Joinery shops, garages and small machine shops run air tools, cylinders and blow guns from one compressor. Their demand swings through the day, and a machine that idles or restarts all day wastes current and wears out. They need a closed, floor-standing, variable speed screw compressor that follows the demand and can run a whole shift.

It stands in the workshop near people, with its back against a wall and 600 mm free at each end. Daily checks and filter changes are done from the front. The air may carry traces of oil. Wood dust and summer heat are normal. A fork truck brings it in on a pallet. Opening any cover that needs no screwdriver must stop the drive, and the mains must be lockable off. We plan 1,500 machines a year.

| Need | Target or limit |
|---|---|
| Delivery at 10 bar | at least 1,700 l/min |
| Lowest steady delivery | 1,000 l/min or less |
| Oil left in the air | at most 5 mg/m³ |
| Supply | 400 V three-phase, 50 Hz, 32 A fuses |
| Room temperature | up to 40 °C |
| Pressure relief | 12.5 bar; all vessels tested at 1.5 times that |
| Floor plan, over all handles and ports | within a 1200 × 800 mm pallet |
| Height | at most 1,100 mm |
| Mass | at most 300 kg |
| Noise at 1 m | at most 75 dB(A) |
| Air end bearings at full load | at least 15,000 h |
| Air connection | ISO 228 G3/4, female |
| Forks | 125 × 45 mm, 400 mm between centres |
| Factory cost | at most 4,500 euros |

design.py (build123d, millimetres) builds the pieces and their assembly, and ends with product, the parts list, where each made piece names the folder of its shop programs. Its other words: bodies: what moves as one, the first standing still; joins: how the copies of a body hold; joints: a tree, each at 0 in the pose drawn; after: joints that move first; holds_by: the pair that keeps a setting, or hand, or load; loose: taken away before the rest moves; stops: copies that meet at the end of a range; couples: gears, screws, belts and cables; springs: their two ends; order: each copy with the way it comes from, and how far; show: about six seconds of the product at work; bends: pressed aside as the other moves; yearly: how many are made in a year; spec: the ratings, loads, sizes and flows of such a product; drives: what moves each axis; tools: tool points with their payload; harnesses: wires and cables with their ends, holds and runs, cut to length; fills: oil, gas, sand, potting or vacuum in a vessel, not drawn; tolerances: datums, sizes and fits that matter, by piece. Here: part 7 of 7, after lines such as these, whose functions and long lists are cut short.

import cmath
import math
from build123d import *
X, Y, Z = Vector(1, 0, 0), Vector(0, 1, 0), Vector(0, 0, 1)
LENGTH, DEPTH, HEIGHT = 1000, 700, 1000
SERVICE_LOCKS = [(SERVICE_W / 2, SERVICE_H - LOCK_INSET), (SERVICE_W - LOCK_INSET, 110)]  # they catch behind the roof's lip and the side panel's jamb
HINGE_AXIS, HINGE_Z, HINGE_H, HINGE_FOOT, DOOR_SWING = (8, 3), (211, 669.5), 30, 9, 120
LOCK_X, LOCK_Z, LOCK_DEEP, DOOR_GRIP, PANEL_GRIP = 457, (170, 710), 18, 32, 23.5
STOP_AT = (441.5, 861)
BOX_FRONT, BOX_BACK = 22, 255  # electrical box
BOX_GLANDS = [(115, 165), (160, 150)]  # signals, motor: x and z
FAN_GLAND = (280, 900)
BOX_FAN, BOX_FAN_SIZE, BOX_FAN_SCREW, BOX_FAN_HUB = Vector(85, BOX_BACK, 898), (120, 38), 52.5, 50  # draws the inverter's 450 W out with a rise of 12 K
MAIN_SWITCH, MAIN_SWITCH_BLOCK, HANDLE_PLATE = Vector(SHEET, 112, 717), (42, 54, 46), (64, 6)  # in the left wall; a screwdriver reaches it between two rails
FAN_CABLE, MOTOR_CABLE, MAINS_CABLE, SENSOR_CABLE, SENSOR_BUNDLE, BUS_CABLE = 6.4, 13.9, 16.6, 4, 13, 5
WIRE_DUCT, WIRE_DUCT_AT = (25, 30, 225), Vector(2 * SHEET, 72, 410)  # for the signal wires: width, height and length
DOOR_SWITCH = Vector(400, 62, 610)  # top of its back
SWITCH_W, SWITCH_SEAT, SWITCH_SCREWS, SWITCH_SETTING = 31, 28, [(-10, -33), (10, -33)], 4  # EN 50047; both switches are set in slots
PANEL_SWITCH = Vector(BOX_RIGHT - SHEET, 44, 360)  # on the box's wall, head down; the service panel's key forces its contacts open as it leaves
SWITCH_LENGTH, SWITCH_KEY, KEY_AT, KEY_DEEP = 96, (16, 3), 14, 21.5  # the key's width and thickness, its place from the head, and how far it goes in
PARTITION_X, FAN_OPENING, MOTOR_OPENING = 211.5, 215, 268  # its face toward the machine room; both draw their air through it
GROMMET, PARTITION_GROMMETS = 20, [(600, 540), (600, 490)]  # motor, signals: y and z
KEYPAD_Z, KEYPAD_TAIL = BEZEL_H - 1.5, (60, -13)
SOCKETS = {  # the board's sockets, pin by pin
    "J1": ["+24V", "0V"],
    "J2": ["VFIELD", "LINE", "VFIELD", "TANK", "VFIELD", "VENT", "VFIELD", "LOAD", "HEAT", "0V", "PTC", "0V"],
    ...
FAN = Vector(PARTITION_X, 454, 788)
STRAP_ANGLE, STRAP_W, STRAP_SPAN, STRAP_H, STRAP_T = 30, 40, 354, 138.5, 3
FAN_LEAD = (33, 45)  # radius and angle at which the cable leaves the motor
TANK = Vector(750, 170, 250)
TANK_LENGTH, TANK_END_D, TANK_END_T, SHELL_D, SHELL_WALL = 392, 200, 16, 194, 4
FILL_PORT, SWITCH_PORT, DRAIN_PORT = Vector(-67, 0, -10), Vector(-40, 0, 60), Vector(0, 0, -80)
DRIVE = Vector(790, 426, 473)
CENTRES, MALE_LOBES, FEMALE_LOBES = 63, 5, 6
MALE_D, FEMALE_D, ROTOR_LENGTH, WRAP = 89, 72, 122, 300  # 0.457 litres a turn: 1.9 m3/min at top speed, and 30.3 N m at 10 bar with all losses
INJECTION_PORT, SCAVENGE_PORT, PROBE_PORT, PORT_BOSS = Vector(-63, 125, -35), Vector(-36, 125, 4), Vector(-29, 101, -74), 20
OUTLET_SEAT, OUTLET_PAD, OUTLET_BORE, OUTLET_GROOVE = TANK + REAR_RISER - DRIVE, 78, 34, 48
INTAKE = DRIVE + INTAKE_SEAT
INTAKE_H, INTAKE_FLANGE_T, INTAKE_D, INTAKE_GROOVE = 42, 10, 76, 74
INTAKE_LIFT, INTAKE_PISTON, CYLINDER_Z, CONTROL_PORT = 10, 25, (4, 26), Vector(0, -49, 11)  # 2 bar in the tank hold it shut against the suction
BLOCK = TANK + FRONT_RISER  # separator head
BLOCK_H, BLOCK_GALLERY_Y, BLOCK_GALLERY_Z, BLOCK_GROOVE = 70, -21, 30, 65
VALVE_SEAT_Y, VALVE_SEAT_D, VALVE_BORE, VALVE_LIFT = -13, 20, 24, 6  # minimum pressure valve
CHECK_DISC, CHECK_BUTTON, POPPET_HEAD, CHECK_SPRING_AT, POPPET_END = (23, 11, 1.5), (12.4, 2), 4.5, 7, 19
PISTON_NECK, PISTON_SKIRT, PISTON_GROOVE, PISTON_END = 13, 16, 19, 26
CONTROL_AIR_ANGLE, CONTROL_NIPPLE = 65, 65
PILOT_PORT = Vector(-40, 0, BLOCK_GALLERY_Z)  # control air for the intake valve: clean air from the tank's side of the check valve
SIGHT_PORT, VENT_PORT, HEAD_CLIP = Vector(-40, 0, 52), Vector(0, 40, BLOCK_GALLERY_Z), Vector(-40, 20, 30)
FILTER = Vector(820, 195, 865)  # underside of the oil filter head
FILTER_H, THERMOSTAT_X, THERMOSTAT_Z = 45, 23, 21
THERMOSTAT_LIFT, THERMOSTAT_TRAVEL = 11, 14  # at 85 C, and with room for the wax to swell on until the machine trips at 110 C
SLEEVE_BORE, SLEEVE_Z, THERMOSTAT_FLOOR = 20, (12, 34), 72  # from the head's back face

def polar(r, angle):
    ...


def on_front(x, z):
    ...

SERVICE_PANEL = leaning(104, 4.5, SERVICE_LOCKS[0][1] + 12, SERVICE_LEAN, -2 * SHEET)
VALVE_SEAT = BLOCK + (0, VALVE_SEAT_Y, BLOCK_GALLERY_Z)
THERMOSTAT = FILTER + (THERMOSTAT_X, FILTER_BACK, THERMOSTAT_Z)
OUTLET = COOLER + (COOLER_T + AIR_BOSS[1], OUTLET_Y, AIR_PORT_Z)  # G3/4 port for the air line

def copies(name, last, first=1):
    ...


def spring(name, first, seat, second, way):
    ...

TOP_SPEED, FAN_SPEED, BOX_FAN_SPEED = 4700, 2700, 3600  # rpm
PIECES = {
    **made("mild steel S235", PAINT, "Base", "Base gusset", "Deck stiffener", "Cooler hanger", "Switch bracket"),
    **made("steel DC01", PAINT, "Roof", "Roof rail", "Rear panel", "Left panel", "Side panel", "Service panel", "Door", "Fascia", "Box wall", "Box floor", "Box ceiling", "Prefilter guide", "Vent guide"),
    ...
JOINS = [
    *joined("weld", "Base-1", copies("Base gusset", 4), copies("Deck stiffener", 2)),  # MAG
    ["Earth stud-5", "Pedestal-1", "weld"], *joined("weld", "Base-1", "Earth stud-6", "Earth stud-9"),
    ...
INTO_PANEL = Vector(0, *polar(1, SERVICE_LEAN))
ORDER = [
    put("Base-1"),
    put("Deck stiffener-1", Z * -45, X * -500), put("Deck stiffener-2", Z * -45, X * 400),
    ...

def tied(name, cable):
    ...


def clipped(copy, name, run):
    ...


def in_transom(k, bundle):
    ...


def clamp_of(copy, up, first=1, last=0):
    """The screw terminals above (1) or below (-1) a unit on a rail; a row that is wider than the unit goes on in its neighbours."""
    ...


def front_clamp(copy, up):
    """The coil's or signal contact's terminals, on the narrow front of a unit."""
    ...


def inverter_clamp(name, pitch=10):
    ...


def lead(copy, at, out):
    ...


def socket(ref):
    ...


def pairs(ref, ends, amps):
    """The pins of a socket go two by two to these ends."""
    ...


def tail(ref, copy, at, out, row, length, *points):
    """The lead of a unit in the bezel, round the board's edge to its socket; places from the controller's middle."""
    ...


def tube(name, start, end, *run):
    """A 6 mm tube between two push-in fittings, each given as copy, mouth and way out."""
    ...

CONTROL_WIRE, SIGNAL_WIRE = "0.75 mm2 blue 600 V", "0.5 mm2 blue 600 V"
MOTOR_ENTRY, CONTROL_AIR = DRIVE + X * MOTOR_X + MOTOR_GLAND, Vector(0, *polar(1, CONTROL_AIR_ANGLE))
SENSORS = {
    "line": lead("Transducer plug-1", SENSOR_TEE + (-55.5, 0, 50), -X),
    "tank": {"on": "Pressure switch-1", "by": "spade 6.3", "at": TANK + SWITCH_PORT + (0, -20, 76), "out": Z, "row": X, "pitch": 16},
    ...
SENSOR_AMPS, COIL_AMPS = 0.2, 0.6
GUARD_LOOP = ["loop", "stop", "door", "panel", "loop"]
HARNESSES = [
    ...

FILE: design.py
    {"name": "Control loom", "after": "Wire duct-1",
     "ends": {**{ref: socket(ref) for ref in ("J1", "J2", "J3")}, "p": clamp_of("Power supply-1", 1, 1, 2), "k": front_clamp("Fan contactor-1", -1), "m": front_clamp("Line contactor-1", -1),
              "loop": {**front_clamp("Safety relay-1", 1), "pitch": 7.5}, "r": clamp_of("Safety relay-1", 1, 3, 5),
              "stop": {"on": "Stop contacts-1", "by": "ferrule", "at": [STOP_AT[0], 46.5, STOP_AT[1]], "out": Y, "row": X, "pitch": 5},
              "door": lead("Door switch-1", DOOR_SWITCH - (SWITCH_W / 2, 0, SWITCH_LENGTH), -Z), "panel": lead("Panel switch-1", PANEL_SWITCH + (-SWITCH_W / 2, 0, SWITCH_LENGTH), Z),
              **{name: clamp_of(f"Control terminal-{2 * k + 1}", 1, 1, 2) for k, name in enumerate(SENSORS)}},
     "holds": {**{f"t{k}": in_transom(k, bundle) for k, bundle in enumerate((14, 16, 10, 6.5, 6.5), 1)}, **{f"s{k}": tied(f"stop {k}", 6.5) for k in (1, 2)}, "w": tied("loom", 14),
               "y1": {"at": [115, 105, 765], "along": Y}, "y2": {"at": [85, 140, 340], "along": X},
               **{end: {"at": WIRE_DUCT_AT + (WIRE_DUCT[1] / 2, 0, z), "along": -Z} for end, z in (("d1", WIRE_DUCT[2]), ("d2", 0))}},
     "runs": [["door", 105, "s1", 146, "s2", 120, "t5", 80.5, "t4", 80.5, "t3", 80.5, "t2"], ["panel", 135, "s1"], ["stop", 150, "t5"],
              ["J1", 120, "t2"], ["J2", 150, "t2"], ["J3", 130, "t3"], {"via": ["t2", 100, "y1"], "cover": "spiral"}, ["y1", 95, "k"], ["y1", 150, "r"], ["y1", 130, "p"], ["y1", 130, "loop"],
              {"via": ["t2", 80.5, "t1", 110, "w", 52, "d1"], "cover": "spiral"}, {"via": ["d1", WIRE_DUCT[2] + 2, "d2"], "in": "Wire duct-1"}, {"via": ["d2", 125, "y2"], "cover": "ties"},
              ["y2", 95, "m"], *[["y2", 102 + 3 * k, name] for k, name in enumerate(SENSORS)]],
     "wires": [*pairs("J1", ["p"], 1.5), *pairs("J2", list(SENSORS), SENSOR_AMPS),
               *[[*wire, SIGNAL_WIRE, 0.2] for wire in (("VFIELD", "J3.1", "loop.5"), ("K2", "loop.6", "k.1"), ("FAN", "J3.2", "k.2"), ("READY", "J3.3", "r.2"))],
               *[[*wire, SIGNAL_WIRE, 0.05] for wire in (("ARM", "J3.4", "m.2"), ("K1_OFF", "m.3", "k.3"), ("K2_OFF", "k.4", "r.1"))],
               *[[*wire, SIGNAL_WIRE, COIL_AMPS] for wire in (("RUN", "J3.5", "limit.1"), ("COOL", "limit.2", "r.3"), ("0V", "J3.6", "m.1"))],
               *[[f"{channel}{k}", f"{start}.{pin + 1}", f"{end}.{pin}", CONTROL_WIRE, 0.05] for channel, pin in (("SA", 1), ("SB", 3)) for k, (start, end) in enumerate(zip(GUARD_LOOP, GUARD_LOOP[1:]), 1)]]},
    {"name": "Inverter bus", "after": "Wire duct-1",
     "ends": {"J4": socket("J4"), "u": inverter_clamp("bus", 5)}, "holds": {f"t{k}": tied(f"bus {k}", BUS_CABLE) for k in (1, 2, 3, 4)},
     "runs": [["J4", 300, "t1", 145.5, "t2", 145.5, "t3", 145.5, "t4", 130, "u"]],
     "cables": [{"kind": "3x0.25 screened twisted cable", "d": BUS_CABLE, "from": "J4", "to": "u",
                 "cores": [[net, str(k), str(k), colour, 0.05] for k, (net, colour) in enumerate(zip(SOCKETS["J4"], ("white", "brown", "green")), 1)]}]},
    tail("J5", "Display-1", (-62, -12, 38), Z, X, 62, (-62, -4, 51), (-62, 12, 51), (-62, 22, 44)),
    tail("J6", "Keypad-1", (KEYPAD_TAIL[0], -KEYPAD_Z, KEYPAD_TAIL[1]), Y, Z, 75, (80, -4, -15), (95, 2, -17), (95, 14, -18), (87, 21, -19)),
    {"name": "Fan", "after": "@roof",
     "ends": {"fan": lead("Fan stator-1", FAN + (STRAP_H + 0.5, *polar(FAN_LEAD[0], FAN_LEAD[1] + STRAP_ANGLE)), X),
              "k": clamp_of("Fan contactor-1", -1), "pe": clamp_of("Earth terminal-2", -1),
              "s": {"by": "strip", "at": [225, 225, 735], "along": [-0.8, 0, -0.6]}},
     "holds": {"t1": clipped("Fan clip-1", "fan 1", -Y), "t2": clipped("Fan clip-2", "fan 2", -X), "t3": tied("fan 3", FAN_CABLE),
               "g": {"by": "Fan gland-1", "at": [FAN_GLAND[0], BOX_BACK + 8, FAN_GLAND[1]], "along": -Y}},
     "runs": [["fan", 215, [373, 470, 845], [385, 474, 902], [395, 472, 960], "t1", 135, "t2", 145, "g", 125, "t3", 78, "s", 115, "k"], ["s", 85, "pe"]],
     "cables": [{"kind": "4x0.75 grey cable", "d": FAN_CABLE, "from": "fan", "to": "s",
                 "cores": [["FU", "1", "1", "black", 1], ["FV", "2", "2", "blue", 1], ["FW", "3", "3", "brown", 1], ["PE", "4", "4", "green-yellow", 0]]}],
     "wires": [["FU", "s.1", "k.1", "0.75 mm2 black", 1], ["FV", "s.2", "k.2", "0.75 mm2 blue", 1], ["FW", "s.3", "k.3", "0.75 mm2 brown", 1], ["PE", "s.4", "pe.1", "0.75 mm2 green-yellow"]]},
    {"name": "Motor", "after": "@electrical box",
     "ends": {"motor": lead("Motor case-1", MOTOR_ENTRY - Y * 12, Y), "drive": inverter_clamp("motor")},
     "holds": {**{f"t{k}": tied(f"motor {k}", MOTOR_CABLE) for k in (1, 2)}, "g": {"by": "Gland-1", "at": [BOX_GLANDS[1][0], BOX_BACK + 8, BOX_GLANDS[1][1]], "along": -Y},
               "c": clipped("Shield clamp-1", "screen", Z)},
     "runs": [["motor", 885, [380, 595, 575], [PARTITION_X + 30, *PARTITION_GROMMETS[0]], [PARTITION_X - 20, *PARTITION_GROMMETS[0]], [105, 600, 440], [150, 610, 230],
               "t1", 100.5, "t2", 144, "g", 270, "c", 37, "drive"]],
     "cables": [{"kind": "4x6 screened cable", "d": MOTOR_CABLE, "from": "drive", "to": "motor",
                 "cores": [["U", "1", "1", "brown", 29], ["V", "2", "2", "black", 29], ["W", "3", "3", "grey", 29], ["PE", "4", "4", "green-yellow", 0]]}]},
    tube("Control air", ("Push-in elbow-1", BLOCK + PILOT_PORT - X * (CONTROL_NIPPLE + 20) + CONTROL_AIR * 20, CONTROL_AIR), ("Solenoid valve-1", INTAKE + (-22, -65, 11), -X), 200, [628, 305, 525], [645, 355, 570]),
    tube("Oil return", ("Scavenge valve-1", BLOCK + SIGHT_PORT + (-25, 16, 26), Y), ("Push-in elbow-2", DRIVE + SCAVENGE_PORT + (0, 20, 20), Z), 370, [750, 345, 550], [780, 440, 570], [775, 535, 560]),
]

product = {
    "name": "Variable speed screw compressor, 15 kW, 10 bar",
    "yearly": 1500,
    "pieces": PIECES,
    "bodies": {
        "frame": ["Base-1"],
        "male rotor": ["Male rotor-1", *copies("Male roller inner", 2), "Male thrust inner-1", "Male shim-1", "Male lock nut-1", "Male circlip-1",
                       "Rotor key-1", "Rotor hub-1", "Spider-1", "Motor hub-1", "Motor key-1", *copies("Hub screw", 2), "Motor shaft-1"],
        "female rotor": ["Female rotor-1", *copies("Female roller inner", 2), "Female thrust inner-1", "Female shim-1", "Female lock nut-1", "Female circlip-1"],
        "fan wheel": ["Fan wheel-1"],
        "door": ["Door-1", *copies("Hinge door leaf", 2), *copies("Lock housing", 2), *copies("Lock nut", 2), *copies("Vent guide", 3), "Vent mat-1",
                 "Switch tongue-1", "Earth stud-4", "Earth washer-4", "Earth nut-4"],
        "box fan rotor": ["Box fan rotor-1"],
        "lower cam": ["Lock insert-1", "Door cam-1", "Cam screw-1"],
        "upper cam": ["Lock insert-2", "Door cam-2", "Cam screw-2"],
        "stop head": ["Stop head-1"],
        "main handle": ["Main handle-1"],
        "intake poppet": ["Intake poppet-1", "Poppet seal-1", "Bleed valve-1"],
        "valve piston": ["Valve piston-1", "Piston O-ring-1"],
        "check poppet": ["Check poppet-1", "Check disc-1"],
        "thermostat sleeve": ["Thermostat sleeve-1", "Wax element-1"],
        "drain handle": ["Drain handle-1"],
        "side panel": ["Side panel-1", "Side lining-1", "Cooler seal-1"],
        "service panel": ["Service panel-1", "Service lining-1", *copies("Panel tongue", 2), "Panel key-1", *copies("Lock housing", 4, 3), *copies("Lock nut", 4, 3)],
        "roof cam": ["Lock insert-3", "Panel cam-1", "Cam screw-3"],
        "jamb cam": ["Lock insert-4", "Panel cam-2", "Cam screw-4"],
    },
    "joins": JOINS,

    "joints": [
        {"name": "drive", "type": "hinge", "on": "frame", "moves": "male rotor", "at": DRIVE, "axis": X},
        {"name": "female", "type": "hinge", "on": "frame", "moves": "female rotor", "at": DRIVE + Y * CENTRES, "axis": X},
        {"name": "fan", "type": "hinge", "on": "frame", "moves": "fan wheel", "at": FAN + X * 90, "axis": -X},
        {"name": "box fan", "type": "hinge", "on": "frame", "moves": "box fan rotor", "at": BOX_FAN + Y * BOX_FAN_SIZE[1] / 2, "axis": -Y},
        {"name": "door", "type": "hinge", "on": "frame", "moves": "door", "at": [*HINGE_AXIS, HINGE_Z[0]], "axis": -Z, "range": [0, DOOR_SWING], "after": {"lower lock": 90, "upper lock": 90}, "holds_by": "hand"},
        *[{"name": f"{name} lock", "type": "hinge", "on": "door", "moves": f"{name} cam", "at": [LOCK_X, 0, z], "axis": -Y, "range": [0, 90], "holds_by": [f"Lock housing-{k}", f"Lock insert-{k}"]}
          for k, name, z in zip((1, 2), ("lower", "upper"), LOCK_Z)],
        {"name": "stop", "type": "slide", "on": "frame", "moves": "stop head", "at": [STOP_AT[0], -35, STOP_AT[1]], "axis": Y, "range": [0, 5]},
        {"name": "main switch", "type": "hinge", "on": "frame", "moves": "main handle", "at": MAIN_SWITCH, "axis": -X, "range": [0, 90]},
        {"name": "intake valve", "type": "slide", "on": "frame", "moves": "intake poppet", "at": INTAKE + Z * 20, "axis": -Z, "range": [0, INTAKE_LIFT], "holds_by": "load"},
        {"name": "pressure valve", "type": "slide", "on": "frame", "moves": "valve piston", "at": VALVE_SEAT - Y * 24, "axis": -Y, "range": [0, VALVE_LIFT], "holds_by": "load"},
        {"name": "check valve", "type": "slide", "on": "valve piston", "moves": "check poppet", "at": VALVE_SEAT - Y * 12, "axis": Y, "range": [0, VALVE_LIFT], "after": {"pressure valve": VALVE_LIFT}, "holds_by": "load"},
        {"name": "thermostat", "type": "slide", "on": "frame", "moves": "thermostat sleeve", "at": THERMOSTAT - Y * 25, "axis": -Y, "range": [0, THERMOSTAT_TRAVEL], "holds_by": "load"},
        {"name": "drain", "type": "hinge", "on": "frame", "moves": "drain handle", "at": TANK + DRAIN_PORT - Y * 14, "axis": Z, "range": [0, 90]},
        {"name": "side panel", "type": "slide", "on": "frame", "moves": "side panel", "at": [LENGTH / 2, DEPTH, 0], "axis": Y, "range": [0, 200], "loose": True},
        {"name": "service panel", "type": "slide", "on": "frame", "moves": "service panel", "at": [LENGTH / 2, DEPTH, 0], "axis": Y, "range": [0, 100], "loose": True, "after": {"side panel": 200}},
        *[{"name": f"{name} lock", "type": "hinge", "on": "service panel", "moves": f"{name} cam", "at": (SERVICE_PANEL * on_front(*at)).position, "axis": -INTO_PANEL, "range": [0, 90],
           "holds_by": [f"Lock housing-{k}", f"Lock insert-{k}"]} for k, name, at in zip((3, 4), ("roof", "jamb"), SERVICE_LOCKS)],
    ],
    "couples": [{"follows": "female", "drive": "drive", "ratio": -MALE_LOBES / FEMALE_LOBES, "between": ["Female rotor-1", "Male rotor-1"]}],
    "stops": [
        {"joint": "door", "at": DOOR_SWING, "between": ["Door-1", "Hinge frame leaf-1"]},
        {"joint": "intake valve", "at": 0, "between": ["Intake poppet-1", "Intake seat-1"]},
        {"joint": "intake valve", "at": INTAKE_LIFT, "between": ["Intake poppet-1", "Intake body-1"]},
        {"joint": "pressure valve", "at": 0, "between": ["Check disc-1", "Separator head-1"]},
        {"joint": "pressure valve", "at": VALVE_LIFT, "between": ["Valve piston-1", "Valve cap-1"]},
        {"joint": "thermostat", "at": 0, "between": ["Thermostat sleeve-1", "Thermostat plug-1"]},
        {"joint": "thermostat", "at": THERMOSTAT_TRAVEL, "between": ["Thermostat sleeve-1", "Filter head-1"]},
    ],
    "springs": [
        spring("Intake spring", "frame", INTAKE + Z * CYLINDER_Z[0], "intake poppet", Z),
        spring("Valve spring", "valve piston", VALVE_SEAT - Y * PISTON_END, "frame", -Y),
        spring("Check spring", "check poppet", VALVE_SEAT - Y * CHECK_SPRING_AT, "valve piston", -Y),
        spring("Thermostat spring", "frame", THERMOSTAT - Y * THERMOSTAT_FLOOR, "thermostat sleeve", Y),
    ],
    "drives": [
        {"joint": "drive", "by": ["Motor case-1", "Motor shaft-1"], "rated": 30.5, "peak": 46, "speed": TOP_SPEED * 6, "brake": False},
        {"joint": "fan", "by": ["Fan stator-1", "Fan wheel-1"], "rated": 1.4, "peak": 3, "speed": FAN_SPEED * 6, "brake": False},
        {"joint": "box fan", "by": ["Box fan frame-1", "Box fan rotor-1"], "rated": 0.01, "peak": 0.02, "speed": BOX_FAN_SPEED * 6, "brake": False},
    ],
    "tools": [{"on": "Male rotor-1", "at": DRIVE + (-ROTOR_LENGTH / 2, 0, 0), "payload_kg": 0}],
    "bends": [["Door seal-1", "Door-1"]],
    "harnesses": HARNESSES,
    "tolerances": {"together": [["Rotor casing", "Discharge housing"], ["Rotor casing", "Bell housing"]]},  # lined up on mandrels in their seats, bolted, and reamed through for the dowels
    "order": ORDER,
    "show": [
        {"move": {"drive": 360, "fan": 300, "box fan": 360}, "seconds": 1},
        {"move": {"drive": 1440, "fan": 1080, "box fan": 1440, "intake valve": INTAKE_LIFT, "pressure valve": VALVE_LIFT, "thermostat": THERMOSTAT_LIFT}, "seconds": 3, "steady": True},
        {"move": {"stop": 5, "intake valve": 0, "pressure valve": 0}, "seconds": 0.5},
        {"move": {"main switch": 90, "lower lock": 90, "upper lock": 90}, "seconds": 0.5},
        {"move": {"door": 100}, "seconds": 1.5},
    ],
    "fills": [{"in": "Tank shell-1", "of": "mineral oil", "litres": 4.3}],
    "spec": {
        "size": [LENGTH, DEPTH, HEIGHT],
        "grams": 250000,
        "volts": 400, "watts": 15000, "hot": {"Separator element-1": 85, "Wax element-1": 85},
        "mates": [["Air boss-2", "G3/4 port", OUTLET, X]],
        "flows": [
            {"of": "air", "bar": 0, "in": INTAKE + Z * (INTAKE_H + 20), "out": INTAKE + (-20, 0, -15), "open": {"intake valve": INTAKE_LIFT}, "shut": {"intake valve": 0}},
            {"of": "air", "bar": 10, "in": DRIVE + OUTLET_SEAT + Z * 15, "out": BLOCK + (11, 18.5, BLOCK_H - 10), "bore": 6},
            {"of": "air", "bar": 10, "in": BLOCK + Z * BLOCK_H, "out": OUTLET - X * 8, "open": {"pressure valve": VALVE_LIFT}, "shut": {"pressure valve": 0}},
            {"of": "oil", "bar": 10, "in": TANK + (0, TANK_END_T + 48, -48), "out": FILTER + (THERMOSTAT_X, 0, 5)},
            {"of": "oil", "bar": 10, "in": FILTER, "out": DRIVE + INJECTION_PORT - Y * 14, "bore": 10},
        ],
        "loads": [{"in": "Tank shell-1", "bar": 12.5}, {"joint": "drive", "newton_metres": 30.5}],
    },
}
